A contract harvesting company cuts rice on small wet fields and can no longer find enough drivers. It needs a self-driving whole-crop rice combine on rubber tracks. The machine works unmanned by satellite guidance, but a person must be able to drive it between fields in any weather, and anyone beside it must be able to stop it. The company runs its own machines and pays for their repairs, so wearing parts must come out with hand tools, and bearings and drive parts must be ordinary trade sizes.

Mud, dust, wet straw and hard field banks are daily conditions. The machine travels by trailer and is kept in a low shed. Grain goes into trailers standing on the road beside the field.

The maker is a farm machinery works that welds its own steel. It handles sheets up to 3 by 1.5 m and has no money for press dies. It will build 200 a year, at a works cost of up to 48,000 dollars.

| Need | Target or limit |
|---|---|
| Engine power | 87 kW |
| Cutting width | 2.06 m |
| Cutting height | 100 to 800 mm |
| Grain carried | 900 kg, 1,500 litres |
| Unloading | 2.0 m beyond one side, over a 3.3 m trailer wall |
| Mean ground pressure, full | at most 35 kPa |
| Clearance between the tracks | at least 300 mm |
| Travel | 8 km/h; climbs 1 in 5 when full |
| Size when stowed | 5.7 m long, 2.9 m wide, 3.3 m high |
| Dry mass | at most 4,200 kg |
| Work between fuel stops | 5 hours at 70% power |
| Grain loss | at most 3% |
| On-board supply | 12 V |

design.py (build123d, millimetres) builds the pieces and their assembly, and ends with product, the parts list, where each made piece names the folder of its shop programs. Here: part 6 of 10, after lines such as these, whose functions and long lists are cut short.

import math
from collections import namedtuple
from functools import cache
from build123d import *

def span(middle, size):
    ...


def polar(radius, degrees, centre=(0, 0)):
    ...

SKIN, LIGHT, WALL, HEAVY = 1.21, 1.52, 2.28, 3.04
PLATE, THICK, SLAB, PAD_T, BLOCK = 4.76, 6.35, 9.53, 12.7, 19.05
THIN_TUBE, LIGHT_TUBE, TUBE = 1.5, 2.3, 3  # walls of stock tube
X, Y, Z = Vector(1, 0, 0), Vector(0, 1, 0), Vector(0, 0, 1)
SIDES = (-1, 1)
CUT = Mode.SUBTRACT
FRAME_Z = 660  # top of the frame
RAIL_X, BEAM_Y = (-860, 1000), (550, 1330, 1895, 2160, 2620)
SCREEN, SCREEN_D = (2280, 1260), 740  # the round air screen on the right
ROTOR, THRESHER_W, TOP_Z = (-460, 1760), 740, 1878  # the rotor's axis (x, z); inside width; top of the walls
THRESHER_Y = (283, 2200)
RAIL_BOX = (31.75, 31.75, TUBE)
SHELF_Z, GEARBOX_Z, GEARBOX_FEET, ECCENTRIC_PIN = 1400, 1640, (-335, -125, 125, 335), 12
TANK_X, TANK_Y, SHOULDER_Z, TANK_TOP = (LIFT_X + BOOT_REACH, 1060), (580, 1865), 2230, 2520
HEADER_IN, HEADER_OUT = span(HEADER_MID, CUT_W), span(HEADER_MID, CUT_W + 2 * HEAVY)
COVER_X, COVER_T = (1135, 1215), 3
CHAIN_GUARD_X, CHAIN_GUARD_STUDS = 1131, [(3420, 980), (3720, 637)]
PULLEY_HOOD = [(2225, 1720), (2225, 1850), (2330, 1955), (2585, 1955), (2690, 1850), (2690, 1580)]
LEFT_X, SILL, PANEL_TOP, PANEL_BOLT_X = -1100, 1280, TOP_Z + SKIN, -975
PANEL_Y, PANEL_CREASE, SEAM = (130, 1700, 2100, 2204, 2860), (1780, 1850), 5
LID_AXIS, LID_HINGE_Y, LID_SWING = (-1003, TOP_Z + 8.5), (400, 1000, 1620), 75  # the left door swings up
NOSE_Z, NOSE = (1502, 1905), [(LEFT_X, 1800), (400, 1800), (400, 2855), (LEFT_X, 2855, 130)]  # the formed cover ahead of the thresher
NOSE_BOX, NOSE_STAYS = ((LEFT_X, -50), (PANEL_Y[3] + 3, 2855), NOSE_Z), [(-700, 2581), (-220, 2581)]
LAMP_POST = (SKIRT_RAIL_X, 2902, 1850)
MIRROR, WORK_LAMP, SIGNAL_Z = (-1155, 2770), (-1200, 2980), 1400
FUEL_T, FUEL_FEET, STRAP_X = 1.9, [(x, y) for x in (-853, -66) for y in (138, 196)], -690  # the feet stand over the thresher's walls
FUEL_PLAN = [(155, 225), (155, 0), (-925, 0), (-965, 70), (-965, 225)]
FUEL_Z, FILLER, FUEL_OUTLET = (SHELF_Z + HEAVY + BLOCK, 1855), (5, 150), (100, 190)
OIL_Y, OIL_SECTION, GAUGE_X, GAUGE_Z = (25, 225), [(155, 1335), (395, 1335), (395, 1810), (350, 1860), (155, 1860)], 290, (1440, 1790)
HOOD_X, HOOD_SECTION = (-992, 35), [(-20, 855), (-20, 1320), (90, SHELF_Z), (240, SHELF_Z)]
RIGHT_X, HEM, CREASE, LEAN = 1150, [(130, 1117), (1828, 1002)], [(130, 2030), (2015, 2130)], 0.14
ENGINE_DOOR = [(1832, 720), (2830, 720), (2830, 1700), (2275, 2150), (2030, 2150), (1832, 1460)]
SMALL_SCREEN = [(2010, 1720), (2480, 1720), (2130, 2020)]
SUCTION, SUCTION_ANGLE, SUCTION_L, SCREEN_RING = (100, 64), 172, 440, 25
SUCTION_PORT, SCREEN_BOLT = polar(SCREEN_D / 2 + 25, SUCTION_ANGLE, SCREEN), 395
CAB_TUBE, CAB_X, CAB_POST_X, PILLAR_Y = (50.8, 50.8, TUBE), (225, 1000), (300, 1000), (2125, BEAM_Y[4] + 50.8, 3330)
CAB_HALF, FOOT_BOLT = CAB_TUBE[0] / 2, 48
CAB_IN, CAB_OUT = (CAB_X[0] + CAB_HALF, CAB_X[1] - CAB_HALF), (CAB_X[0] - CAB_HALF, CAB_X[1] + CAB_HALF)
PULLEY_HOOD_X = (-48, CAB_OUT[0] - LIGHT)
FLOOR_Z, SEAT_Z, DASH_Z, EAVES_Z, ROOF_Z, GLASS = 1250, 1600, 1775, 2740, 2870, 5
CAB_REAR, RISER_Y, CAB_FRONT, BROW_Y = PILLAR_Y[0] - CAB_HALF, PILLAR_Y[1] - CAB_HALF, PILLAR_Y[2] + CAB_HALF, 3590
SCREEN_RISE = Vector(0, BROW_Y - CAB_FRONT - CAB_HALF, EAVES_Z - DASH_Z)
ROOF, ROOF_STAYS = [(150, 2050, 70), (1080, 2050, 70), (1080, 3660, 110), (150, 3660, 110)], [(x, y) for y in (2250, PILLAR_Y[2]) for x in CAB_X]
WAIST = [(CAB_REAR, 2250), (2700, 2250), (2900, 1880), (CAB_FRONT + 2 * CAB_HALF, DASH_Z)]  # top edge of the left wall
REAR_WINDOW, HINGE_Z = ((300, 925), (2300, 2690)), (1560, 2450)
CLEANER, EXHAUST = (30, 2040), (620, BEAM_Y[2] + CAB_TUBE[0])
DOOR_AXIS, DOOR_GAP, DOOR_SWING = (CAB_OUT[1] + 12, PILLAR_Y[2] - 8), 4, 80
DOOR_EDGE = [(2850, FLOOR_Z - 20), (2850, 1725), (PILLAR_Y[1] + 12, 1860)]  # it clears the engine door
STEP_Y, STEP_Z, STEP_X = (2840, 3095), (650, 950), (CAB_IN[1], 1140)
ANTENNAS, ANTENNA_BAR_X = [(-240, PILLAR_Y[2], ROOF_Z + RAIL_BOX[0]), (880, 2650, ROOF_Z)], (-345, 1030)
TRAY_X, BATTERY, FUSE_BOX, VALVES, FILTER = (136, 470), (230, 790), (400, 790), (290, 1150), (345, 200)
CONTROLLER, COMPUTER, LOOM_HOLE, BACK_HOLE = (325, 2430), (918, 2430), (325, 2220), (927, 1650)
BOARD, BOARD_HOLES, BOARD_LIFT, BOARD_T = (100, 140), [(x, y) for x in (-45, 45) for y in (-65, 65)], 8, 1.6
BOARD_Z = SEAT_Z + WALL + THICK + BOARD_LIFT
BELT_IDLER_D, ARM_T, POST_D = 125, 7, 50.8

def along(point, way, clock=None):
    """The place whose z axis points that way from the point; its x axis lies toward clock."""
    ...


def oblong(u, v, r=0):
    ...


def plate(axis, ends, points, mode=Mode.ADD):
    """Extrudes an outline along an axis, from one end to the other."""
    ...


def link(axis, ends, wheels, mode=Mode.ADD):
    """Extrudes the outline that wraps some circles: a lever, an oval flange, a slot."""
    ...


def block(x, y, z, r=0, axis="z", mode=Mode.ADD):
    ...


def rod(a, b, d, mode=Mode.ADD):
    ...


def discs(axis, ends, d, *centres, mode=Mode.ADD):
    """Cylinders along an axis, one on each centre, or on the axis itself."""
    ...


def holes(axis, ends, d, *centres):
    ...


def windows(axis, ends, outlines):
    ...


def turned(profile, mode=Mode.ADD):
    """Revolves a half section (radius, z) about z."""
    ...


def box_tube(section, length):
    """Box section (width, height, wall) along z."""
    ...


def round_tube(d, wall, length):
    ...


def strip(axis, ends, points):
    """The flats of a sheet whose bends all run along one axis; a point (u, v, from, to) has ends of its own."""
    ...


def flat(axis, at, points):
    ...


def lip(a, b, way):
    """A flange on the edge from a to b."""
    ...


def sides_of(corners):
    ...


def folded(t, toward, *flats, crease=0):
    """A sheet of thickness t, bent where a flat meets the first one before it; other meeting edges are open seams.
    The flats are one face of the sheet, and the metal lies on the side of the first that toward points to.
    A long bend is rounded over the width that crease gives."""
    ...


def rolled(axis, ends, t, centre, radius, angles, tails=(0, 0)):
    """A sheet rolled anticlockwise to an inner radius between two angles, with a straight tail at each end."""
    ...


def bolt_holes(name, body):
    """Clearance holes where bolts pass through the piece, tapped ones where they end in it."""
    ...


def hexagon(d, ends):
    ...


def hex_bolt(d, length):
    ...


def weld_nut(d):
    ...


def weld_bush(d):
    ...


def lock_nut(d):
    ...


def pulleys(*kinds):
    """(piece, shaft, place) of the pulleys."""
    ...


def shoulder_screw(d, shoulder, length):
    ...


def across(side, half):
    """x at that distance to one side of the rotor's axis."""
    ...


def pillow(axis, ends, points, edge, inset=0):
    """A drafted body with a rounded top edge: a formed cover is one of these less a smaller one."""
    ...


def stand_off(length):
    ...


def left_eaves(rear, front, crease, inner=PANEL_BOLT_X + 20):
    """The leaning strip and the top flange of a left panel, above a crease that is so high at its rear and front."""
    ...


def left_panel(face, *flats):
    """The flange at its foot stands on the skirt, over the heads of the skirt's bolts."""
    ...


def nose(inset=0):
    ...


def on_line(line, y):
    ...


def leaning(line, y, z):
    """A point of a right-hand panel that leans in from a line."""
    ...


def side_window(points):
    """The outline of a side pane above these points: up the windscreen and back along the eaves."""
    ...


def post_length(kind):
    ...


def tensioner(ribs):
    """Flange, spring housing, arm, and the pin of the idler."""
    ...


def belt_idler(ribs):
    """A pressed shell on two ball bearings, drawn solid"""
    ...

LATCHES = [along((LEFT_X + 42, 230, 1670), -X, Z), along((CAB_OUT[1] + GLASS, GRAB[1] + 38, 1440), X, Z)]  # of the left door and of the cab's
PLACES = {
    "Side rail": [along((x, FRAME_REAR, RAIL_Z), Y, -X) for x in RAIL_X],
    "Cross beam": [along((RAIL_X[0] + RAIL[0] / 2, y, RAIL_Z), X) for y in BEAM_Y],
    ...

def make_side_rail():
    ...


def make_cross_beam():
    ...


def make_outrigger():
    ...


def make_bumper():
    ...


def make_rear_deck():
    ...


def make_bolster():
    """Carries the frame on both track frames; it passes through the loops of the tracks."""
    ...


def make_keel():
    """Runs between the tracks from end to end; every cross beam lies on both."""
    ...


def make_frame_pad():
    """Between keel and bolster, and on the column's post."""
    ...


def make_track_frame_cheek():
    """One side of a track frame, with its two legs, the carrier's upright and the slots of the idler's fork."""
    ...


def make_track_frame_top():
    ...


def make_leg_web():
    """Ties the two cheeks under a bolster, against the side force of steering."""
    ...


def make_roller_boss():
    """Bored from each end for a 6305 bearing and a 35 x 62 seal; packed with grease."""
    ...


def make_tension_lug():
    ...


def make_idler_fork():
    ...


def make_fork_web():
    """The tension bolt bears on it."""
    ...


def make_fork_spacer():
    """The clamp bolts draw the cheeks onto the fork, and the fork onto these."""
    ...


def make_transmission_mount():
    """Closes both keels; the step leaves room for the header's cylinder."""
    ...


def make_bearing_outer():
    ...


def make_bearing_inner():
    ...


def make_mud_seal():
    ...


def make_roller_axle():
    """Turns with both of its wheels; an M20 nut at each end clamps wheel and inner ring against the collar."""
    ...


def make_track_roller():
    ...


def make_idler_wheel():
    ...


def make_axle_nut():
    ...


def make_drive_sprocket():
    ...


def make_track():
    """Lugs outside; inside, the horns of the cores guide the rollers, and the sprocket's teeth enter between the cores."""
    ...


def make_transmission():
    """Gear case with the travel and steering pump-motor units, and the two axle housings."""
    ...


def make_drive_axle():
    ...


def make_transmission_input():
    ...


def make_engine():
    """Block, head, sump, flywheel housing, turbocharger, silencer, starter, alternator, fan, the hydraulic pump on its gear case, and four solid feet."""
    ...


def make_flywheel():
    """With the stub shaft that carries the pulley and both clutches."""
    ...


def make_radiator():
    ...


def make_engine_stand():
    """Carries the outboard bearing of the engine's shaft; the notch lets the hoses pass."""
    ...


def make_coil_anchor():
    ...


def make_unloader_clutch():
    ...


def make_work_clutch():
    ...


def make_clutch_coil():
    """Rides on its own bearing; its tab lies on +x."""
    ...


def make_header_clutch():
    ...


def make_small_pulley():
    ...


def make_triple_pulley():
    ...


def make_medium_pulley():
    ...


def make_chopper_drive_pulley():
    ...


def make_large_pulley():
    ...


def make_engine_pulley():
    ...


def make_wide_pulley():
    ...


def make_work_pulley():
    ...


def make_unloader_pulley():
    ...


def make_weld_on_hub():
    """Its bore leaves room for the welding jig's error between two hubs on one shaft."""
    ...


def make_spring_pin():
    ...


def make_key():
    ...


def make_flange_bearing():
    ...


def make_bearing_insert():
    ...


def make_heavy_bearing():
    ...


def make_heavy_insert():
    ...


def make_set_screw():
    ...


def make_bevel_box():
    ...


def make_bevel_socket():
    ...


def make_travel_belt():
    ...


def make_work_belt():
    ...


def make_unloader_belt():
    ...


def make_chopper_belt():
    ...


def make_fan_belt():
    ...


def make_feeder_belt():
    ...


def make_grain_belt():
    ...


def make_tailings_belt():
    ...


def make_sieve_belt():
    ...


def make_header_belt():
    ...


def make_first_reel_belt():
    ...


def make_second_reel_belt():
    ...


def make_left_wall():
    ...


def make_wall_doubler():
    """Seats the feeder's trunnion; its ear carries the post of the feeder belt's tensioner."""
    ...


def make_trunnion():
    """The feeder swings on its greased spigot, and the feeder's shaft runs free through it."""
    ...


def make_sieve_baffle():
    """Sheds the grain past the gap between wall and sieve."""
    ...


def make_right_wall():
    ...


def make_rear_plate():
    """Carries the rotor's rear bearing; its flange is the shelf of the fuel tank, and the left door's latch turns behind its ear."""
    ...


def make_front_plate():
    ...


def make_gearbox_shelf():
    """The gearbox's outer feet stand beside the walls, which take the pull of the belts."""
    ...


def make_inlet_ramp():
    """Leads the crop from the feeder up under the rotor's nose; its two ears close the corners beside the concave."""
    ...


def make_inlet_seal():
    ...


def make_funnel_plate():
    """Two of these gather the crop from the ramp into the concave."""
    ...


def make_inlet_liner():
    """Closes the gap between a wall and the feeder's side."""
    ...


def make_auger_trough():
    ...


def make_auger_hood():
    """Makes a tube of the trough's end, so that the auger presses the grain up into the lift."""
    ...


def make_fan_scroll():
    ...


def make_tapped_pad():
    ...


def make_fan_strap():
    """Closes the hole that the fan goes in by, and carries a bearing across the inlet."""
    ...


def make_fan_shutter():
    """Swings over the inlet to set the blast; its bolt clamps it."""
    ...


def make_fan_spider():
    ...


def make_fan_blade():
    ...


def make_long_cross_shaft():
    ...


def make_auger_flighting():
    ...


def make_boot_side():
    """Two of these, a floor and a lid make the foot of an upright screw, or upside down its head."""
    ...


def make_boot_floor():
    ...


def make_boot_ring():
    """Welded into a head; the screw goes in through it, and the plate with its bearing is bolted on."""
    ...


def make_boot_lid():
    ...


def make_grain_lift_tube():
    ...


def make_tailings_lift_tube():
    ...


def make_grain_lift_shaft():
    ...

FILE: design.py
@cache
def make_lid_hinge():
    with BuildPart() as piece:
        low = TOP_Z - LID_AXIS[1]
        block((8, 45), span(0, 80), (low, low + 4))
        for side in SIDES:
            link("y", (side * 20.2, side * 40), [(0, 0, 7), (12, low + 2, 2)])
        discs("y", span(0, 80), 8)
        bolt_holes("Lid hinge", piece.part)
    return piece.part


@cache
def make_lid_leaf():
    with BuildPart() as piece:
        low = PANEL_TOP - LID_AXIS[1]
        block((-42, -6), span(0, 40), (low, low + 4))
        link("y", span(0, 40), [(0, 0, 7), (-10, low + 2, 2)])
        holes("y", span(0, 40), 8.05)
    return piece.part


@cache
def make_left_panel():
    with BuildPart() as piece:
        rear, front, crease = PANEL_Y[1] + SEAM, PANEL_Y[2], PANEL_CREASE[1]
        left_panel([(rear, SILL), (front, SILL), (front, crease), (rear, crease)], *left_eaves(rear, front, (crease, crease)))
        bolt_holes("Left panel", piece.part)
    return piece.part


@cache
def make_louvre_panel():
    with BuildPart() as piece:
        rear, strap, front, crease, waist = PANEL_Y[2] + SEAM, *PANEL_Y[3:], PANEL_CREASE[1], NOSE_Z[0] - 2
        left_panel([(rear, SILL), (front - 80, SILL), (front - 80, waist), (strap, waist), (strap, crease), (rear, crease)], *left_eaves(rear, strap, (crease, crease)),
                   *strip("z", (SILL, waist), [(LEFT_X, front - 80), (LEFT_X + 80, front), (-800, front)]))
        windows("x", span(LEFT_X, 10), [oblong((rear + 40, front - 110), span(z, 12), 5) for z in range(1318, 1480, 36)])
        bolt_holes("Louvre panel", piece.part)
    return piece.part


@cache
def make_nose_cover():
    with BuildPart() as piece:
        add(nose())
        add(nose(COVER_T), mode=CUT)
        block(*NOSE_BOX, mode=Mode.INTERSECT)
        bolt_holes("Nose cover", piece.part)
    return piece.part


@cache
def make_pulley_hood():
    """Covers the work pulley, between the nose cover and the cab."""
    with BuildPart() as piece:
        flats = strip("x", (PULLEY_HOOD_X[0], PULLEY_HOOD_X[1] - LIGHT), PULLEY_HOOD)
        folded(LIGHT, -Z, flats[2], flats[1], flats[0], flats[3], flats[4], lip(flats[2][1], flats[2][2], Z * 30), lip(flats[4][1], flats[4][2], Y * 38))
        bolt_holes("Pulley hood", piece.part)
    return piece.part


@cache
def make_nose_stay():
    with BuildPart() as piece:
        stand_off(NOSE_Z[1] - COVER_T - GEARBOX_Z - THICK)
        bolt_holes("Nose stay", piece.part)
    return piece.part


@cache
def make_lamp_post():
    with BuildPart() as piece:
        box_tube(RAIL_BOX, LAMP_POST[2] - SILL + LIGHT)
        bolt_holes("Lamp post", piece.part)
    return piece.part


@cache
def make_lamp_bracket():
    with BuildPart() as piece:
        link("z", (LAMP_POST[2], LAMP_POST[2] + PLATE), [(*MIRROR, 16), (*LAMP_POST[:2], 26), (*WORK_LAMP, 18)])
        bolt_holes("Lamp bracket", piece.part)
    return piece.part


@cache
def make_mirror():
    with BuildPart() as piece:
        discs("z", (0, 40), 22)
        block(span(0, 110), span(0, 26), (14, 250), 45, "y")
        bolt_holes("Mirror", piece.part)
    return piece.part


@cache
def make_work_lamp():
    with BuildPart() as piece:
        discs("z", (0, 30), 24)
        block(span(-20, 130), span(20, 70), (16, 106), 25, "y")
        bolt_holes("Work lamp", piece.part)
    return piece.part


@cache
def make_turn_signal():
    with BuildPart() as piece:
        discs("z", (0, 90), 28)
        block(span(0, 50), span(0, 54), (80, 200), 14)
        bolt_holes("Turn signal", piece.part)
    return piece.part


@cache
def make_fuel_tank_wall():
    with BuildPart() as piece:
        (right, front), (left, _), ends = FUEL_PLAN[0], FUEL_PLAN[-1], (FUEL_Z[0] + FUEL_T, FUEL_Z[1] - FUEL_T)
        folded(FUEL_T, -X, *strip("z", ends, [(right, front - FUEL_T), *FUEL_PLAN[1:-1], (left, front - FUEL_T)]))
        windows("x", (left, right), [oblong(span(front - FUEL_T, 5), span(z, 5)) for z in ends])
    return piece.part


@cache
def make_fuel_tank_body():
    """Top, front and bottom; 105 litres."""
    with BuildPart() as piece:
        folded(FUEL_T, -Y, *strip("z", FUEL_Z, [FUEL_PLAN[0], FUEL_PLAN[-1]]), *(flat("z", z, FUEL_PLAN) for z in FUEL_Z))
        holes("z", span(FUEL_Z[1], 10), 70, FILLER)
        holes("z", span(FUEL_Z[0], 10), 12.5, FUEL_OUTLET)
    return piece.part


@cache
def make_fuel_tank_strap():
    """Ties the top of the tank to the thresher."""
    with BuildPart() as piece:
        y, z = THRESHER_Y[0] - HEAVY - PLATE, FUEL_Z[1]
        folded(PLATE, Z, *strip("x", span(STRAP_X, 40), [(130, z), (y, z), (y, z - 55)]))
        bolt_holes("Fuel tank strap", piece.part)
    return piece.part


@cache
def make_filler_neck():
    with BuildPart() as piece:
        round_tube(76.2, 2.3, 125)
    return piece.part


@cache
def make_filler_cap():
    with BuildPart() as piece:
        turned([(0, 0), (38.2, 0), (38.2, -22), (58, -22, 4), (58, 8, 8), (20, 16), (18, 42, 6), (0, 42)])
    return piece.part


@cache
def make_oil_tank_wall():
    with BuildPart() as piece:
        folded(FUEL_T, Z, *strip("y", (OIL_Y[0] + FUEL_T, OIL_Y[1] - FUEL_T), OIL_SECTION))
    return piece.part


@cache
def make_oil_tank_rear():
    """Its flange is the side toward the fuel tank."""
    with BuildPart() as piece:
        (x, low), high = OIL_SECTION[0], OIL_SECTION[-1][1]
        folded(FUEL_T, Y, flat("y", OIL_Y[0], OIL_SECTION), lip((x, OIL_Y[0], low + FUEL_T), (x, OIL_Y[0], high - FUEL_T), Y * (OIL_Y[1] - OIL_Y[0] - FUEL_T)))
        bolt_holes("Oil tank rear", piece.part)
    return piece.part


@cache
def make_oil_tank_front():
    """With the ports of the suction and return hoses; their fittings are left undrawn"""
    with BuildPart() as piece:
        plate("y", (OIL_Y[1] - FUEL_T, OIL_Y[1]), [(*p, 3) for p in OIL_SECTION])
        for z, d in zip(GAUGE_Z, (19, 13)):
            holes("y", span(OIL_Y[1], 10), d, (GAUGE_X, z))
        bolt_holes("Oil tank front", piece.part)
    return piece.part


@cache
def make_sight_gauge():
    with BuildPart() as piece:
        link("y", (OIL_Y[0] - 12, OIL_Y[0]), [(GAUGE_X, z, 16) for z in GAUGE_Z])
        bolt_holes("Sight gauge", piece.part)
    return piece.part

@cache
def make_straw_hood():
    with BuildPart() as piece:
        (rear, low), side = HOOD_SECTION[0], 125
        folded(LIGHT, Y, *strip("x", HOOD_X, HOOD_SECTION), *(flat("x", x, [*HOOD_SECTION[:3], (side, SHELF_Z), (side, low)]) for x in HOOD_X))
        windows("z", span(SHELF_Z, 10), [oblong(span(across(way, (THRESHER_W + WALL) / 2), 8), (106, 250)) for way in SIDES])
        bolt_holes("Straw hood", piece.part)
    return piece.part


@cache
def make_right_cover():
    with BuildPart() as piece:
        face = flat("x", RIGHT_X, [*HEM, (HEM[1][0], ENGINE_DOOR[-1][1]), *CREASE[::-1]])
        folded(SKIN, -X, face, lip(face[0], face[1], X * -40), lip(face[4], face[0], X * -80))
        bolt_holes("Right cover", piece.part)
    return piece.part


@cache
def make_right_eaves():
    with BuildPart() as piece:
        top = TANK_TOP + WALL + SKIN
        rear, front = 200, CREASE[1][0]
        face = [leaning(CREASE, *c) for c in (*((y, on_line(CREASE, y) + 0.2) for y in (rear, front)), (front, top), (930, top))]
        folded(SKIN, -X, face, [face[2], face[3], (1015, face[3].Y, top), (1015, face[2].Y, top)], [face[3], face[0], face[0] - X * 80, face[3] - X * 22])
        bolt_holes("Right eaves", piece.part)
    return piece.part


@cache
def make_right_skirt():
    with BuildPart() as piece:
        face = [leaning(HEM, *c) for c in (*HEM, (HEM[1][0], FRAME_Z), (330, FRAME_Z))]
        ends = (350, HEM[1][0] - 5)  # the long flanges stop short of the corners
        top, foot = [leaning(HEM, y, on_line(HEM, y)) for y in ends], [leaning(HEM, y, FRAME_Z) for y in ends]
        folded(LIGHT, -X, face, lip(*top, X * -40), [*foot, *((978, y, FRAME_Z) for y in ends[::-1])], lip(face[3], face[0], X * -70))
        bolt_holes("Right skirt", piece.part)
    return piece.part


@cache
def make_engine_door():
    with BuildPart() as piece:
        face = flat("x", RIGHT_X, ENGINE_DOOR)
        folded(LIGHT, -X, face, *(lip(a, b, X * -100) for a, b in sides_of(face)[:4]))
        holes("x", span(RIGHT_X, 10), SCREEN_D + 2, SCREEN)
        holes("x", span(RIGHT_X, 10), 28, SUCTION_PORT)
        windows("x", span(RIGHT_X, 10), [[(*p, 25) for p in SMALL_SCREEN]])
        bolt_holes("Engine door", piece.part)
    return piece.part


@cache
def make_screen_ring():
    with BuildPart() as piece:
        rolled("x", (RIGHT_X, RIGHT_X + SCREEN_RING), HEAVY, SCREEN, SCREEN_D / 2 + 1, (-179.95, 179.95))
    return piece.part


@cache
def make_round_screen():
    """Turns past the suction arm; the holes of both screens are left undrawn"""
    with BuildPart() as piece:
        face, foot = SCREEN_RING - 4, -LIGHT - PLATE - 29.9
        turned([(0, foot), (6, foot), (6, 2), (14, 2), (14, face - 3), (60, face - 3), (60, face), (SCREEN_D / 2, face), (SCREEN_D / 2, face + SKIN), (0, face + SKIN)])
    return piece.part


@cache
def make_screen_motor():
    with BuildPart() as piece:
        block(span(0, 60), span(0, 2 * SCREEN_BOLT + 36), (0, PLATE), 15)
        discs("z", (-60, 0), 80)
        discs("y", (-150, 0), 56, (22, -32))
        holes("z", (-30, PLATE), 12.05)
        bolt_holes("Screen motor", piece.part)
    return piece.part


@cache
def make_small_screen():
    with BuildPart() as piece:
        plate("x", (RIGHT_X - LIGHT - SKIN, RIGHT_X - LIGHT), [(y + math.copysign(20, y - 2200), z + math.copysign(15, z - 1800), 25) for y, z in SMALL_SCREEN])
    return piece.part


@cache
def make_suction_arm():
    """Open toward the screen: the engine's fan draws the chaff off through it and a hose. Beyond the ring its lips reach the door."""
    with BuildPart() as piece:
        back = flat("z", SCREEN_RING + SUCTION[1], [p[:2] for p in oblong((0, SUCTION_L), span(0, SUCTION[0]))])
        short, deep, step = Z * -SUCTION[1], Z * -(SUCTION[1] + SCREEN_RING), X * (SCREEN_D / 2 + 6 - SUCTION_L)
        flanks = [[a, b, b + deep, b + deep + step, b + short + step, a + short] for a, b in (back[:2], back[:1:-1])]
        folded(LIGHT, -Z, back, *flanks, lip(back[1], back[2], deep), lip(back[3], back[0], short))
    return piece.part


@cache
def make_short_stand_off():
    with BuildPart() as piece:
        stand_off(CHAIN_GUARD_X - HEADER_OUT[1])
        bolt_holes("Short stand-off", piece.part)
    return piece.part


@cache
def make_leg():
    with BuildPart() as piece:
        box_tube(CAB_TUBE, SEAT_Z - CAB_TUBE[0] - FRAME_Z - SLAB)
    return piece.part


@cache
def make_floor_rail():
    with BuildPart() as piece:
        box_tube(CAB_TUBE, CAB_FRONT - RISER_Y)
    return piece.part


@cache
def make_roof_rail():
    with BuildPart() as piece:
        box_tube(CAB_TUBE, BROW_Y + CAB_HALF - CAB_REAR)
        bolt_holes("Roof rail", piece.part)
    return piece.part


@cache
def make_cab_cross_tube():
    with BuildPart() as piece:
        box_tube(CAB_TUBE, CAB_IN[1] - CAB_IN[0])
    return piece.part


@cache
def make_short_pillar():
    with BuildPart() as piece:
        box_tube(CAB_TUBE, EAVES_Z - SEAT_Z)
        bolt_holes("Short pillar", piece.part)
    return piece.part


@cache
def make_long_pillar():
    with BuildPart() as piece:
        box_tube(CAB_TUBE, EAVES_Z - FLOOR_Z)
        bolt_holes("Long pillar", piece.part)
    return piece.part


@cache
def make_dash_tube():
    with BuildPart() as piece:
        box_tube(CAB_TUBE, CAB_OUT[1] - CAB_OUT[0])
    return piece.part


@cache
def make_screen_pillar():
    with BuildPart() as piece:
        box_tube(RAIL_BOX, SCREEN_RISE.length + 40)
        for z, keep in ((20, Keep.TOP), (20 + SCREEN_RISE.length, Keep.BOTTOM)):
            split(bisect_by=Plane((0, 0, z), z_dir=(0, -SCREEN_RISE.Y, SCREEN_RISE.Z)), keep=keep)
    return piece.part


@cache
def make_cab_floor():
    with BuildPart() as piece:
        folded(WALL, Z, *strip("x", (CAB_IN[0] + 1, CAB_IN[1] - 1), [(BEAM_Y[2] - 15, SEAT_Z), (RISER_Y, SEAT_Z), (RISER_Y, FLOOR_Z), (CAB_FRONT - 5, FLOOR_Z)]))
        holes("z", span(SEAT_Z, 10), 70, LOOM_HOLE)
        holes("z", span(SEAT_Z, 10), CAB_TUBE[0] + 3, EXHAUST)
        bolt_holes("Cab floor", piece.part)
    return piece.part


@cache
def make_exhaust_pipe():
    with BuildPart() as piece:
        round_tube(CAB_TUBE[0], LIGHT_TUBE, TANK_TOP - SEAT_Z + 100)  # between tank and cab
    return piece.part


@cache
def make_step_hanger():
    with BuildPart() as piece:
        outer, low = STEP_X[1], STEP_Z[0] - 15
        plate("y", span(0, THICK), [(STEP_X[0], low, 10), (outer, low, 10), (outer, STEP_Z[1] + 30, 20), (CAB_OUT[1], FLOOR_Z - CAB_TUBE[0]), (STEP_X[0], FLOOR_Z - CAB_TUBE[0])])
        block((STEP_X[0] + 35, outer - 35), span(0, THICK), (STEP_Z[0] + 35, STEP_Z[1] - 45), 20, "y", CUT)
    return piece.part


@cache
def make_step():
    with BuildPart() as piece:
        block(STEP_X, (STEP_Y[0] + THICK / 2, STEP_Y[1] - THICK / 2), (-THICK, 0), 5)
        windows("z", span(0, 20), [oblong(span(x, 18), (STEP_Y[0] + 25, STEP_Y[1] - 25), 8) for x in (1015, 1057, 1099)])
    return piece.part


@cache
def make_grab_tube():
    with BuildPart() as piece:
        round_tube(25.4, LIGHT_TUBE, EAVES_Z - FLOOR_Z)
    return piece.part


@cache
def make_cab_right_wall():
    with BuildPart() as piece:
        plate("x", (CAB_OUT[1], CAB_OUT[1] + LIGHT), [(RISER_Y + 5, FLOOR_Z - 45), (DOOR_EDGE[0][0] - DOOR_GAP, FLOOR_Z - 45), *((y - DOOR_GAP, z - DOOR_GAP) for y, z in DOOR_EDGE[1:]), (RISER_Y + 5, DOOR_EDGE[2][1] - DOOR_GAP)])
    return piece.part


@cache
def make_cab_back():
    with BuildPart() as piece:
        block(CAB_OUT, (CAB_REAR - LIGHT, CAB_REAR), (SEAT_Z + WALL, EAVES_Z + 25))
        block(REAR_WINDOW[0], span(CAB_REAR, 10), REAR_WINDOW[1], 60, "y", CUT)
        holes("y", span(CAB_REAR, 10), 70, BACK_HOLE)
        bolt_holes("Cab back", piece.part)
    return piece.part


@cache
def make_cab_left_wall():
    """Its flange is the cab's nose."""
    with BuildPart() as piece:
        low = FLOOR_Z - 45
        (left, right), high = CAB_OUT, DASH_Z - CAB_TUBE[0]
        wall = flat("x", left, [(CAB_REAR, SEAT_Z - 45), (RISER_Y, SEAT_Z - 45), (RISER_Y, low), (CAB_FRONT, low), (CAB_FRONT, high + 3), (WAIST[-1][0], high + 3), *WAIST[::-1]])
        folded(LIGHT, -X, wall, flat("y", CAB_FRONT, [(left, FLOOR_Z + 1), (left + 10, FLOOR_Z + 1), (left + 10, low), (right, low), (right, high), (left, high)]))
        bolt_holes("Cab left wall", piece.part)
    return piece.part


@cache
def make_roof_stay():
    with BuildPart() as piece:
        stand_off(ROOF_Z - COVER_T - EAVES_Z - CAB_TUBE[0])
        bolt_holes("Roof stay", piece.part)
    return piece.part


@cache
def make_cab_roof():
    with BuildPart() as piece:
        add(pillow("z", (EAVES_Z, ROOF_Z), ROOF, 40))
        add(pillow("z", (EAVES_Z, ROOF_Z), ROOF, 40, COVER_T), mode=CUT)
        bolt_holes("Cab roof", piece.part)
    return piece.part


@cache
def make_windscreen():
    with BuildPart() as piece:
        block(span(0, CAB_OUT[1] - CAB_OUT[0] - 6), (RAIL_BOX[0] / 2, RAIL_BOX[0] / 2 + GLASS), (28, SCREEN_RISE.length + 15), 10, "y")
    return piece.part


@cache
def make_rear_window():
    with BuildPart() as piece:
        (left, right), (low, high) = REAR_WINDOW
        block((left - 20, right + 20), (CAB_REAR - LIGHT - GLASS, CAB_REAR - LIGHT), (low - 20, high + 20), 80, "y")
    return piece.part


@cache
def make_left_window():
    with BuildPart() as piece:
        plate("x", (CAB_OUT[0] - GLASS, CAB_OUT[0]), side_window([(y, z + 3) for y, z in WAIST]))
    return piece.part


@cache
def make_quarter_window():
    with BuildPart() as piece:
        block((CAB_OUT[1], CAB_OUT[1] + GLASS), (CAB_REAR, RISER_Y + 3), (SEAT_Z - 20, EAVES_Z - 3), 10, "x")
    return piece.part


@cache
def make_corner_window():
    with BuildPart() as piece:
        plate("x", (CAB_OUT[1], CAB_OUT[1] + GLASS), side_window([(CAB_FRONT + 2, DASH_Z - 40, 5), (WAIST[-1][0], DASH_Z - 40, 5), WAIST[-1]]))
    return piece.part


@cache
def make_cab_door():
    """Shuts against the pillars and the floor rail; its rubber edge seal is left undrawn"""
    with BuildPart() as piece:
        front = DOOR_AXIS[1] - 8
        plate("x", (CAB_OUT[1], CAB_OUT[1] + GLASS), [(*p, 5) for p in ((front, DOOR_EDGE[0][1]), (front, EAVES_Z - 3), (DOOR_EDGE[2][0], EAVES_Z - 3), *DOOR_EDGE[::-1])])
        holes("x", span(CAB_OUT[1], 20), 22.5, tuple(LATCHES[1].position)[1:])
    return piece.part


@cache
def make_door_hinge():
    with BuildPart() as piece:
        stop = polar(2, DOOR_SWING, polar(13, DOOR_SWING - 90))  # the post that the open leaf meets
        block((-12, -4), (7, 31), span(0, 76))
        for side in SIDES:
            link("z", (side * 20.2, side * 38), [(0, 0, 6), (*stop, 4.5), (-6, 10, 3)])
        discs("z", span(0, 76), 6)
        discs("z", span(0, 76), 8, stop)
        bolt_holes("Door hinge", piece.part)
    return piece.part


@cache
def make_door_leaf():
    with BuildPart() as piece:
        block((GLASS - 12, -2), (-80, 0), span(0, 40))
        discs("z", span(0, 40), 13)
        holes("z", span(0, 40), 6.05)
    return piece.part


@cache
def make_air_cleaner():
    with BuildPart() as piece:
        turned([(0, 2200), (40, 2200), (40, 2240), (125, 2240, 15), (125, 2660), (135, 2660), (135, 2740, 20), (95, 2780, 25), (0, 2780)])
        turned([(0, 2250), (115, 2250), (115, 2730), (0, 2770)], CUT)
        block((105, CAB_OUT[0] + CAB_TUBE[0] - CLEANER[0]), (CAB_REAR - LIGHT - 6 - CLEANER[1], CAB_REAR - LIGHT - CLEANER[1]), (2270, 2510))
        bolt_holes("Air cleaner", piece.part)
    return piece.part


@cache
def make_seat():
    with BuildPart() as piece:
        block(span(0, 340), span(0, 380), (0, 6), 15)
        block(span(0, 260), span(0, 290), (0, 70), 20)
        plate("x", span(0, 460), [(-240, 60, 30), (240, 60, 30), (250, 170, 40), (-130, 150, 40), (-190, 680, 35), (-270, 680, 35)])
        bolt_holes("Seat", piece.part)
    return piece.part


@cache
def make_steering_column():
    with BuildPart() as piece:
        block(span(0, 180), span(0, 130), (0, 6), 12)
        plate("x", span(0, 110), [(-55, 0), (55, 0), (-20, 620, 20), (-120, 590, 20)])
        with Locations(along((0, -70, 590), (0, -0.35, 1))):
            Cylinder(22, 180)
            add([Pos(0, 0, 90) * Solid.make_torus(165, 15), *(Pos(0, 0, 82) * Rot(0, 0, a) * along((0, 0, 0), Y) * Solid.make_cylinder(11, 165) for a in (60, 180, 300))])
        bolt_holes("Steering column", piece.part)
    return piece.part


@cache
def make_lever_console():
    with BuildPart() as piece:
        block(span(0, 130), (-170, 210), (0, 6), 10)
        plate("x", span(0, 130), [(-170, 0), (170, 0), (170, 520, 30), (-170, 570, 30)])
        rod((0, 60, 520), (0, 90, 690), 16)
        rod((0, 88, 680), (0, 106, 780), 42)
        bolt_holes("Lever console", piece.part)
    return piece.part


@cache
def make_terminal():
    with BuildPart() as piece:
        block(span(0, 36), span(0, 130), (-6, 0), 6)
        discs("z", (-50, 0), 30)
        block(span(0, 40), span(0, 340), (-190, -42), 12, "x")
        bolt_holes("Terminal", piece.part)
    return piece.part


# ---- Pieces: electrics ----


@cache
def make_antenna_bar():
    with BuildPart() as piece:
        box_tube(RAIL_BOX, ANTENNA_BAR_X[1] - ANTENNA_BAR_X[0])
        bolt_holes("Antenna bar", piece.part)
    return piece.part


@cache
def make_antenna():
    with BuildPart() as piece:
        link("z", (0, 6), [(x, 0, 14) for x in (-88, 88)])
        turned([(0, 0), (35, 0), (40, 8), (75, 12, 4), (72, 36, 18), (30, 50, 60), (0, 50)])
        bolt_holes("Antenna", piece.part)
    return piece.part


@cache
def make_tray():
    with BuildPart() as piece:
        block(TRAY_X, (BEAM_Y[0] - 15, BEAM_Y[1] + 15), (FRAME_Z, FRAME_Z + PLATE), 10)
        bolt_holes("Tray", piece.part)
    return piece.part


@cache
def make_battery():
    with BuildPart() as piece:
        block(span(0, 172), span(0, 330), (0, 205), 8)
        block(span(0, 80), span(0, 390), (0, 8), 8)
        discs("z", (205, 225), 18, (55, -125), (55, 125))
        bolt_holes("Battery", piece.part)
    return piece.part


@cache
def make_fuse_box():
    with BuildPart() as piece:
        block(span(0, 90), span(0, 160), (0, 70), 8)
        block(span(0, 40), span(0, 215), (0, 8), 8)
        bolt_holes("Fuse box", piece.part)
    return piece.part


@cache
def make_valve_block():
    with BuildPart() as piece:
        block(span(0, 90), span(0, 270), (0, 8), 8)
        block(span(0, 90), span(0, 200), (0, 110), 5)
        discs("x", span(0, 230), 45, *((y, 70) for y in (-65, 0, 65)))
        bolt_holes("Valve block", piece.part)
    return piece.part


@cache
def make_fuel_filter():
    with BuildPart() as piece:
        link("z", (0, 8), [(x, 0, 16) for x in (-62, 62)])
        turned([(0, 0), (20, 0), (20, 55), (48, 70, 10), (48, 175), (56, 175), (56, 215, 6), (20, 232), (0, 232)])
        bolt_holes("Fuel filter", piece.part)
    return piece.part


@cache
def make_controller_base():
    with BuildPart() as piece:
        block(span(0, 126), span(0, 240), (0, THICK), 6)
        bolt_holes("Controller base", piece.part)
    return piece.part


@cache
def make_board_spacer():
    with BuildPart() as piece:
        discs("z", (0, BOARD_LIFT), 7)
        bolt_holes("Board spacer", piece.part)
    return piece.part


@cache
def make_controller_board():
    with BuildPart() as piece:
        block(span(0, BOARD[0]), span(0, BOARD[1]), (0, BOARD_T), 3)
        bolt_holes("Controller board", piece.part)
    return piece.part


@cache
def make_controller_cover():
    with BuildPart() as piece:
        top = flat("z", 45, [p[:2] for p in oblong(span(0, 122), span(0, 176))])
        folded(SKIN, -Z, top, *(lip(a, b, Z * -44.5) for a, b in sides_of(top)[1::2]), *(f for side in SIDES for f in strip("x", span(0, 122), [(side * 88, 45), (side * 88, SKIN), (side * 118, SKIN)])))
        block(span(0, 84), span(-88, 10), (14, 32), 6, "y", CUT)
        bolt_holes("Controller cover", piece.part)
    return piece.part


@cache
def make_grommet():
    with BuildPart() as piece:
        turned([(31, -2), (38, -2), (38, 0), (35, 0), (35, WALL), (38, WALL), (38, WALL + 2), (31, WALL + 2)])
    return piece.part


@cache
def make_guidance_computer():
    with BuildPart() as piece:
        block(span(0, 96), span(0, 180), (0, 50), 8)
        block(span(0, 50), span(0, 236), (0, 6), 8)
        bolt_holes("Guidance computer", piece.part)
    return piece.part


@cache
def make_rear_camera():
    with BuildPart() as piece:
        block(span(0, 44), span(0, 66), (0, 42), 10)
        discs("z", (42, 52), 28)
        bolt_holes("Rear camera", piece.part)
    return piece.part


@cache
def make_rear_lamp():
    with BuildPart() as piece:
        turned([(0, 0), (20, 0), (52, 30, 20), (55, 52, 4), (0, 58)])
        link("z", (0, 16), [(0, 0, 20), (70, 0, 14)])
        bolt_holes("Rear lamp", piece.part)
    return piece.part


@cache
def make_level_switch():
    with BuildPart() as piece:
        link("z", (0, 6), [(-40, 0, 12), (0, 0, 24), (40, 0, 12), (0, 0, 24)])
        discs("z", (-40, 40), 30)
        bolt_holes("Level switch", piece.part)
    return piece.part


@cache
def make_stop_button():
    with BuildPart() as piece:
        turned([(0, -45), (9, -45), (9, -18), (11, -18), (11, 0), (18, 0), (18, 18), (30, 20), (30, 32, 8), (0, 38)])
    return piece.part


@cache
def make_button_nut():
    with BuildPart() as piece:
        hexagon(20, (0, 8))
        holes("z", (0, 8), 22)
    return piece.part


# ---- Pieces: tensioners ----


@cache
def make_tensioner():
    with BuildPart() as piece:
        tensioner(1)
        bolt_holes("Tensioner", piece.part)
    return piece.part


@cache
def make_belt_idler():
    with BuildPart() as piece:
        belt_idler(1)
    return piece.part


@cache
def make_wide_tensioner():
    with BuildPart() as piece:
        tensioner(4)
        bolt_holes("Wide tensioner", piece.part)
    return piece.part


@cache
def make_wide_belt_idler():
    with BuildPart() as piece:
        belt_idler(4)
    return piece.part


@cache
def make_short_belt_post():
    with BuildPart() as piece:
        discs("z", (0, post_length("Short belt post")), POST_D)
        bolt_holes("Short belt post", piece.part)
    return piece.part


@cache
def make_middle_belt_post():
    with BuildPart() as piece:
        discs("z", (0, post_length("Middle belt post")), POST_D)
        bolt_holes("Middle belt post", piece.part)
    return piece.part


@cache
def make_long_belt_post():
    with BuildPart() as piece:
        discs("z", (0, post_length("Long belt post")), POST_D)
        bolt_holes("Long belt post", piece.part)
    return piece.part


@cache
def make_header_belt_post():
    with BuildPart() as piece:
        discs("z", (0, post_length("Header belt post")), POST_D)
        bolt_holes("Header belt post", piece.part)
    return piece.part


# ---- Pieces: fasteners ----


@cache
def make_bolt_m3x16():
    with BuildPart() as piece:
        hex_bolt(3, 16)
    return piece.part


@cache
def make_bolt_m8x16():
    with BuildPart() as piece:
        hex_bolt(8, 16)
    return piece.part


@cache
def make_bolt_m8x20():
    with BuildPart() as piece:
        hex_bolt(8, 20)
    return piece.part


@cache
def make_bolt_m8x25():
    with BuildPart() as piece:
        hex_bolt(8, 25)
    return piece.part


@cache
def make_bolt_m8x50():
    with BuildPart() as piece:
        hex_bolt(8, 50)
        discs("z", (0, 1.4), 17.9)
    return piece.part


@cache
def make_bolt_m10x20():
    with BuildPart() as piece:
        hex_bolt(10, 20)
    return piece.part


@cache
def make_bolt_m10x30():
    with BuildPart() as piece:
        hex_bolt(10, 30)
    return piece.part


@cache
def make_bolt_m10x40():
    with BuildPart() as piece:
        hex_bolt(10, 40)
    return piece.part


@cache
def make_bolt_m10x65():
    with BuildPart() as piece:
        hex_bolt(10, 65)
    return piece.part


@cache
def make_bolt_m10x90():
    with BuildPart() as piece:
        hex_bolt(10, 90)
    return piece.part


@cache
def make_bolt_m10x110():
    with BuildPart() as piece:
        hex_bolt(10, 110)
    return piece.part


@cache
def make_bolt_m12x20():
    with BuildPart() as piece:
        hex_bolt(12, 20)
    return piece.part


@cache
def make_bolt_m12x30():
    with BuildPart() as piece:
        hex_bolt(12, 30)
    return piece.part


@cache
def make_bolt_m12x45():
    with BuildPart() as piece:
        hex_bolt(12, 45)
    return piece.part


@cache
def make_bolt_m16x60():
    with BuildPart() as piece:
        hex_bolt(16, 60)
    return piece.part


@cache
def make_bolt_m16x120():
    with BuildPart() as piece:
        hex_bolt(16, 120)
    return piece.part


@cache
def make_bolt_m20x20():
    with BuildPart() as piece:
        hex_bolt(20, 20)
    return piece.part


@cache
def make_shoulder_screw_16x10():
    with BuildPart() as piece:
        shoulder_screw(12, 10, 28)
    return piece.part


@cache
def make_shoulder_screw_16x20():
    with BuildPart() as piece:
        shoulder_screw(12, 20, 38)
    return piece.part


@cache
def make_shoulder_screw_16x40():
    with BuildPart() as piece:
        shoulder_screw(12, 40, 58)
    return piece.part


@cache
def make_weld_bush_m8():
    with BuildPart() as piece:
        weld_bush(8)
    return piece.part


@cache
def make_weld_bush_m10():
    with BuildPart() as piece:
        weld_bush(10)
    return piece.part


@cache
def make_weld_bush_m12():
    with BuildPart() as piece:
        weld_bush(12)
    return piece.part


@cache
def make_nut_m8():
    with BuildPart() as piece:
        lock_nut(8)
    return piece.part


@cache
def make_nut_m10():
    with BuildPart() as piece:
        lock_nut(10)
    return piece.part


@cache
def make_nut_m12():
    with BuildPart() as piece:
        lock_nut(12)
    return piece.part


@cache
def make_nut_m16():
    with BuildPart() as piece:
        lock_nut(16)
    return piece.part


@cache
def make_weld_nut_m8():
    with BuildPart() as piece:
        weld_nut(8)
    return piece.part


@cache
def make_weld_nut_m10():
    with BuildPart() as piece:
        weld_nut(10)
    return piece.part


@cache
def make_weld_nut_m12():
    with BuildPart() as piece:
        weld_nut(12)
    return piece.part


@cache
def make_weld_nut_m20():
    with BuildPart() as piece:
        weld_nut(20)
    return piece.part


# ---- The product ----

BLACK = "#1b1c1e paint"
WHITE = "#e9ebea paint"
RED = "#8f111f paint"
GREY = "#55595e paint"
IRON = "#3a3b3d paint"
STEEL = "steel"
ZINC = "zinc steel"
RUBBER = "black rubber"
INSIDE = "#7d8794 paint"


def made(folder, finish, material="mild steel S235", **more):
    return {"folder": folder, "material": material, "finish": finish, **more}


def bought(name, finish, grams=None, material=None, **more):
    return {"bought": name, "finish": finish, **({"grams": grams, "material": material} if grams else {}), **more}


def copies(name, *numbers):
    return [f"{name}-{n}" for n in numbers]


def joined(how, copy, *others):
    return [[copy, other, how] for other in others]


def put(names, *moves):
    """A step of assembly; the moves lead from the place outward."""
    if len(moves) == 1:
        return {"put": names, "from": list(moves[0].normalized()), "travel": moves[0].length}
    return {"put": names, **({"path": [list(move) for move in moves]} if moves else {})}


def wound(name):
    return {"put": [name], "in_place": "wound"}


def hinge(name, on, at, axis=X, moves=None, **more):
    return {"name": name, "type": "hinge", "on": on, "moves": moves or name, "at": list(at), "axis": list(axis), **more}


def pulley_copy(x, shaft, kind, side):
    return f"{kind}-{[(s, round(at.position.X, 2)) for _, s, at in pulleys(kind)].index((shaft, x)) + 1}"


def banded(follows, drive, between, band_copy):
    return {"follows": follows, "drive": drive, "between": between, "belt": band_copy}


def cylinder(name, on, eyes, axis, travel):
    """The joints of a cylinder: its barrel swings on the first eye, and its rod slides toward the second."""
    way = (Vector(eyes[1]) - Vector(eyes[0])).normalized()
    return [hinge(f"{name} barrel", on, eyes[0], axis), {**hinge(f"{name} rod", f"{name} barrel", eyes[0], way, range=travel), "type": "slide"}]


def stroke(eyes, pivot, angles):
    """How far a rod slides when its eye (y, z) swings about the pivot to each of the angles."""
    arm = Vector(eyes[1]) - Vector(pivot)
    return [round((Vector(pivot) + arm.rotate(Axis.Z, a) - Vector(eyes[0])).length - math.dist(*eyes), 1) for a in angles]


def loop(first, second, at, axis=X, **more):
    return {"between": [first, second], "at": list(at), "axis": list(axis), **more}


def cable(d, *points, finish=RUBBER, ease=8):
    """Straight runs with a bend at each corner, which begins ease diameters before it. A point is (x, y, z) on the frame, or (body, point)."""
    points, through = [(p[0], Vector(p[1])) if isinstance(p[0], str) else ("frame", Vector(p)) for p in points], []
    for k, ((first, a), (second, b)) in enumerate(zip(points, points[1:])):
        way, lead = (b - a).normalized(), min(ease * d, 0.47 * (b - a).length)
        through += [[first, list(a + way * lead * (k > 0)), list(way)], [second, list(b - way * lead * (k < len(points) - 2)), list(way)]]
    return {"d": d, "finish": finish, "through": through}


def plugged(x, y, rise=26):
    """The last two points of a lead that comes down on a plug of the board."""
    return (x, y, BOARD_Z + rise), (x, y, BOARD_Z + 9)


if __name__ == "__main__":
    assembly = Compound(children=[
        *[at * make_side_rail() for at in PLACES["Side rail"]],  # Side rail
        *[at * make_cross_beam() for at in PLACES["Cross beam"]],  # Cross beam
        *[at * make_outrigger() for at in PLACES["Outrigger"]],  # Outrigger
        *[at * make_bumper() for at in PLACES["Bumper"]],  # Bumper
        Location() * make_rear_deck(),  # Rear deck-1
        *[at * make_bolster() for at in PLACES["Bolster"]],  # Bolster
        *[at * make_keel() for at in PLACES["Keel"]],  # Keel
        *[at * make_frame_pad() for at in PLACES["Frame pad"]],  # Frame pad
        *[at * make_track_frame_cheek() for at in PLACES["Track frame cheek"]],  # Track frame cheek
        *[at * make_track_frame_top() for at in PLACES["Track frame top"]],  # Track frame top
        *[at * make_leg_web() for at in PLACES["Leg web"]],  # Leg web
        *[at * make_roller_boss() for at in PLACES["Roller boss"]],  # Roller boss
        *[at * make_tension_lug() for at in PLACES["Tension lug"]],  # Tension lug
        *[at * make_idler_fork() for at in PLACES["Idler fork"]],  # Idler fork
        *[at * make_fork_web() for at in PLACES["Fork web"]],  # Fork web
        *[at * make_fork_spacer() for at in PLACES["Fork spacer"]],  # Fork spacer
        Location() * make_transmission_mount(),  # Transmission mount-1
        *[at * make_bearing_outer() for at in PLACES["Bearing outer"]],  # Bearing outer
        *[at * make_bearing_inner() for at in PLACES["Bearing inner"]],  # Bearing inner
        *[at * make_mud_seal() for at in PLACES["Mud seal"]],  # Mud seal
        *[at * make_roller_axle() for at in PLACES["Roller axle"]],  # Roller axle
        *[at * make_track_roller() for at in PLACES["Track roller"]],  # Track roller
        *[at * make_idler_wheel() for at in PLACES["Idler wheel"]],  # Idler wheel
        *[at * make_axle_nut() for at in PLACES["Axle nut"]],  # Axle nut
        *[at * make_drive_sprocket() for at in PLACES["Drive sprocket"]],  # Drive sprocket
        *[at * make_track() for at in PLACES["Track"]],  # Track
        Location() * make_transmission(),  # Transmission-1
        *[at * make_drive_axle() for at in PLACES["Drive axle"]],  # Drive axle
        *[at * make_transmission_input() for at in PLACES["Transmission input"]],  # Transmission input
        Location() * make_engine(),  # Engine-1
        *[at * make_flywheel() for at in PLACES["Flywheel"]],  # Flywheel
        Location() * make_radiator(),  # Radiator-1
        Location() * make_engine_stand(),  # Engine stand-1
        *[at * make_coil_anchor() for at in PLACES["Coil anchor"]],  # Coil anchor
        *[at * make_unloader_clutch() for at in PLACES["Unloader clutch"]],  # Unloader clutch
        *[at * make_work_clutch() for at in PLACES["Work clutch"]],  # Work clutch
        *[at * make_clutch_coil() for at in PLACES["Clutch coil"]],  # Clutch coil
        *[at * make_header_clutch() for at in PLACES["Header clutch"]],  # Header clutch
        *[at * make_small_pulley() for at in PLACES["Small pulley"]],  # Small pulley
        *[at * make_triple_pulley() for at in PLACES["Triple pulley"]],  # Triple pulley
        *[at * make_medium_pulley() for at in PLACES["Medium pulley"]],  # Medium pulley
        *[at * make_chopper_drive_pulley() for at in PLACES["Chopper drive pulley"]],  # Chopper drive pulley
        *[at * make_large_pulley() for at in PLACES["Large pulley"]],  # Large pulley
        *[at * make_engine_pulley() for at in PLACES["Engine pulley"]],  # Engine pulley
        *[at * make_wide_pulley() for at in PLACES["Wide pulley"]],  # Wide pulley
        *[at * make_work_pulley() for at in PLACES["Work pulley"]],  # Work pulley
        *[at * make_unloader_pulley() for at in PLACES["Unloader pulley"]],  # Unloader pulley
        *[at * make_weld_on_hub() for at in PLACES["Weld-on hub"]],  # Weld-on hub
        *[at * make_spring_pin() for at in PLACES["Spring pin"]],  # Spring pin
        *[at * make_key() for at in PLACES["Key"]],  # Key
        *[at * make_flange_bearing() for at in PLACES["Flange bearing"]],  # Flange bearing
        *[at * make_bearing_insert() for at in PLACES["Bearing insert"]],  # Bearing insert
        *[at * make_heavy_bearing() for at in PLACES["Heavy bearing"]],  # Heavy bearing
        *[at * make_heavy_insert() for at in PLACES["Heavy insert"]],  # Heavy insert
        *[at * make_set_screw() for at in PLACES["Set screw"]],  # Set screw
        *[at * make_bevel_box() for at in PLACES["Bevel box"]],  # Bevel box
        *[at * make_bevel_socket() for at in PLACES["Bevel socket"]],  # Bevel socket
        Location() * make_travel_belt(),  # Travel belt-1
        Location() * make_work_belt(),  # Work belt-1
        Location() * make_unloader_belt(),  # Unloader belt-1
        Location() * make_chopper_belt(),  # Chopper belt-1
        Location() * make_fan_belt(),  # Fan belt-1
        Location() * make_feeder_belt(),  # Feeder belt-1
        Location() * make_grain_belt(),  # Grain belt-1
        Location() * make_tailings_belt(),  # Tailings belt-1
        Location() * make_sieve_belt(),  # Sieve belt-1
        Location() * make_header_belt(),  # Header belt-1
        Location() * make_first_reel_belt(),  # First reel belt-1
        Location() * make_second_reel_belt(),  # Second reel belt-1
        Location() * make_left_wall(),  # Left wall-1
        *[at * make_wall_doubler() for at in PLACES["Wall doubler"]],  # Wall doubler
        *[at * make_trunnion() for at in PLACES["Trunnion"]],  # Trunnion
        *[at * make_sieve_baffle() for at in PLACES["Sieve baffle"]],  # Sieve baffle
        Location() * make_right_wall(),  # Right wall-1
        Location() * make_rear_plate(),  # Rear plate-1
        Location() * make_front_plate(),  # Front plate-1
        Location() * make_gearbox_shelf(),  # Gearbox shelf-1
        Location() * make_inlet_ramp(),  # Inlet ramp-1
        Location() * make_inlet_seal(),  # Inlet seal-1
        *[at * make_funnel_plate() for at in PLACES["Funnel plate"]],  # Funnel plate
        *[at * make_inlet_liner() for at in PLACES["Inlet liner"]],  # Inlet liner
        *[at * make_auger_trough() for at in PLACES["Auger trough"]],  # Auger trough
        *[at * make_auger_hood() for at in PLACES["Auger hood"]],  # Auger hood
        Location() * make_fan_scroll(),  # Fan scroll-1
        *[at * make_tapped_pad() for at in PLACES["Tapped pad"]],  # Tapped pad
        *[at * make_fan_strap() for at in PLACES["Fan strap"]],  # Fan strap
        *[at * make_fan_shutter() for at in PLACES["Fan shutter"]],  # Fan shutter
        *[at * make_fan_spider() for at in PLACES["Fan spider"]],  # Fan spider
        *[at * make_fan_blade() for at in PLACES["Fan blade"]],  # Fan blade
        *[at * make_long_cross_shaft() for at in PLACES["Long cross shaft"]],  # Long cross shaft
        *[at * make_auger_flighting() for at in PLACES["Auger flighting"]],  # Auger flighting
        *[at * make_boot_side() for at in PLACES["Boot side"]],  # Boot side
        *[at * make_boot_floor() for at in PLACES["Boot floor"]],  # Boot floor
        *[at * make_boot_ring() for at in PLACES["Boot ring"]],  # Boot ring
        *[at * make_boot_lid() for at in PLACES["Boot lid"]],  # Boot lid
        *[at * make_grain_lift_tube() for at in PLACES["Grain lift tube"]],  # Grain lift tube
        *[at * make_tailings_lift_tube() for at in PLACES["Tailings lift tube"]],  # Tailings lift tube
        *[at * make_grain_lift_shaft() for at in PLACES["Grain lift shaft"]],  # Grain lift shaft
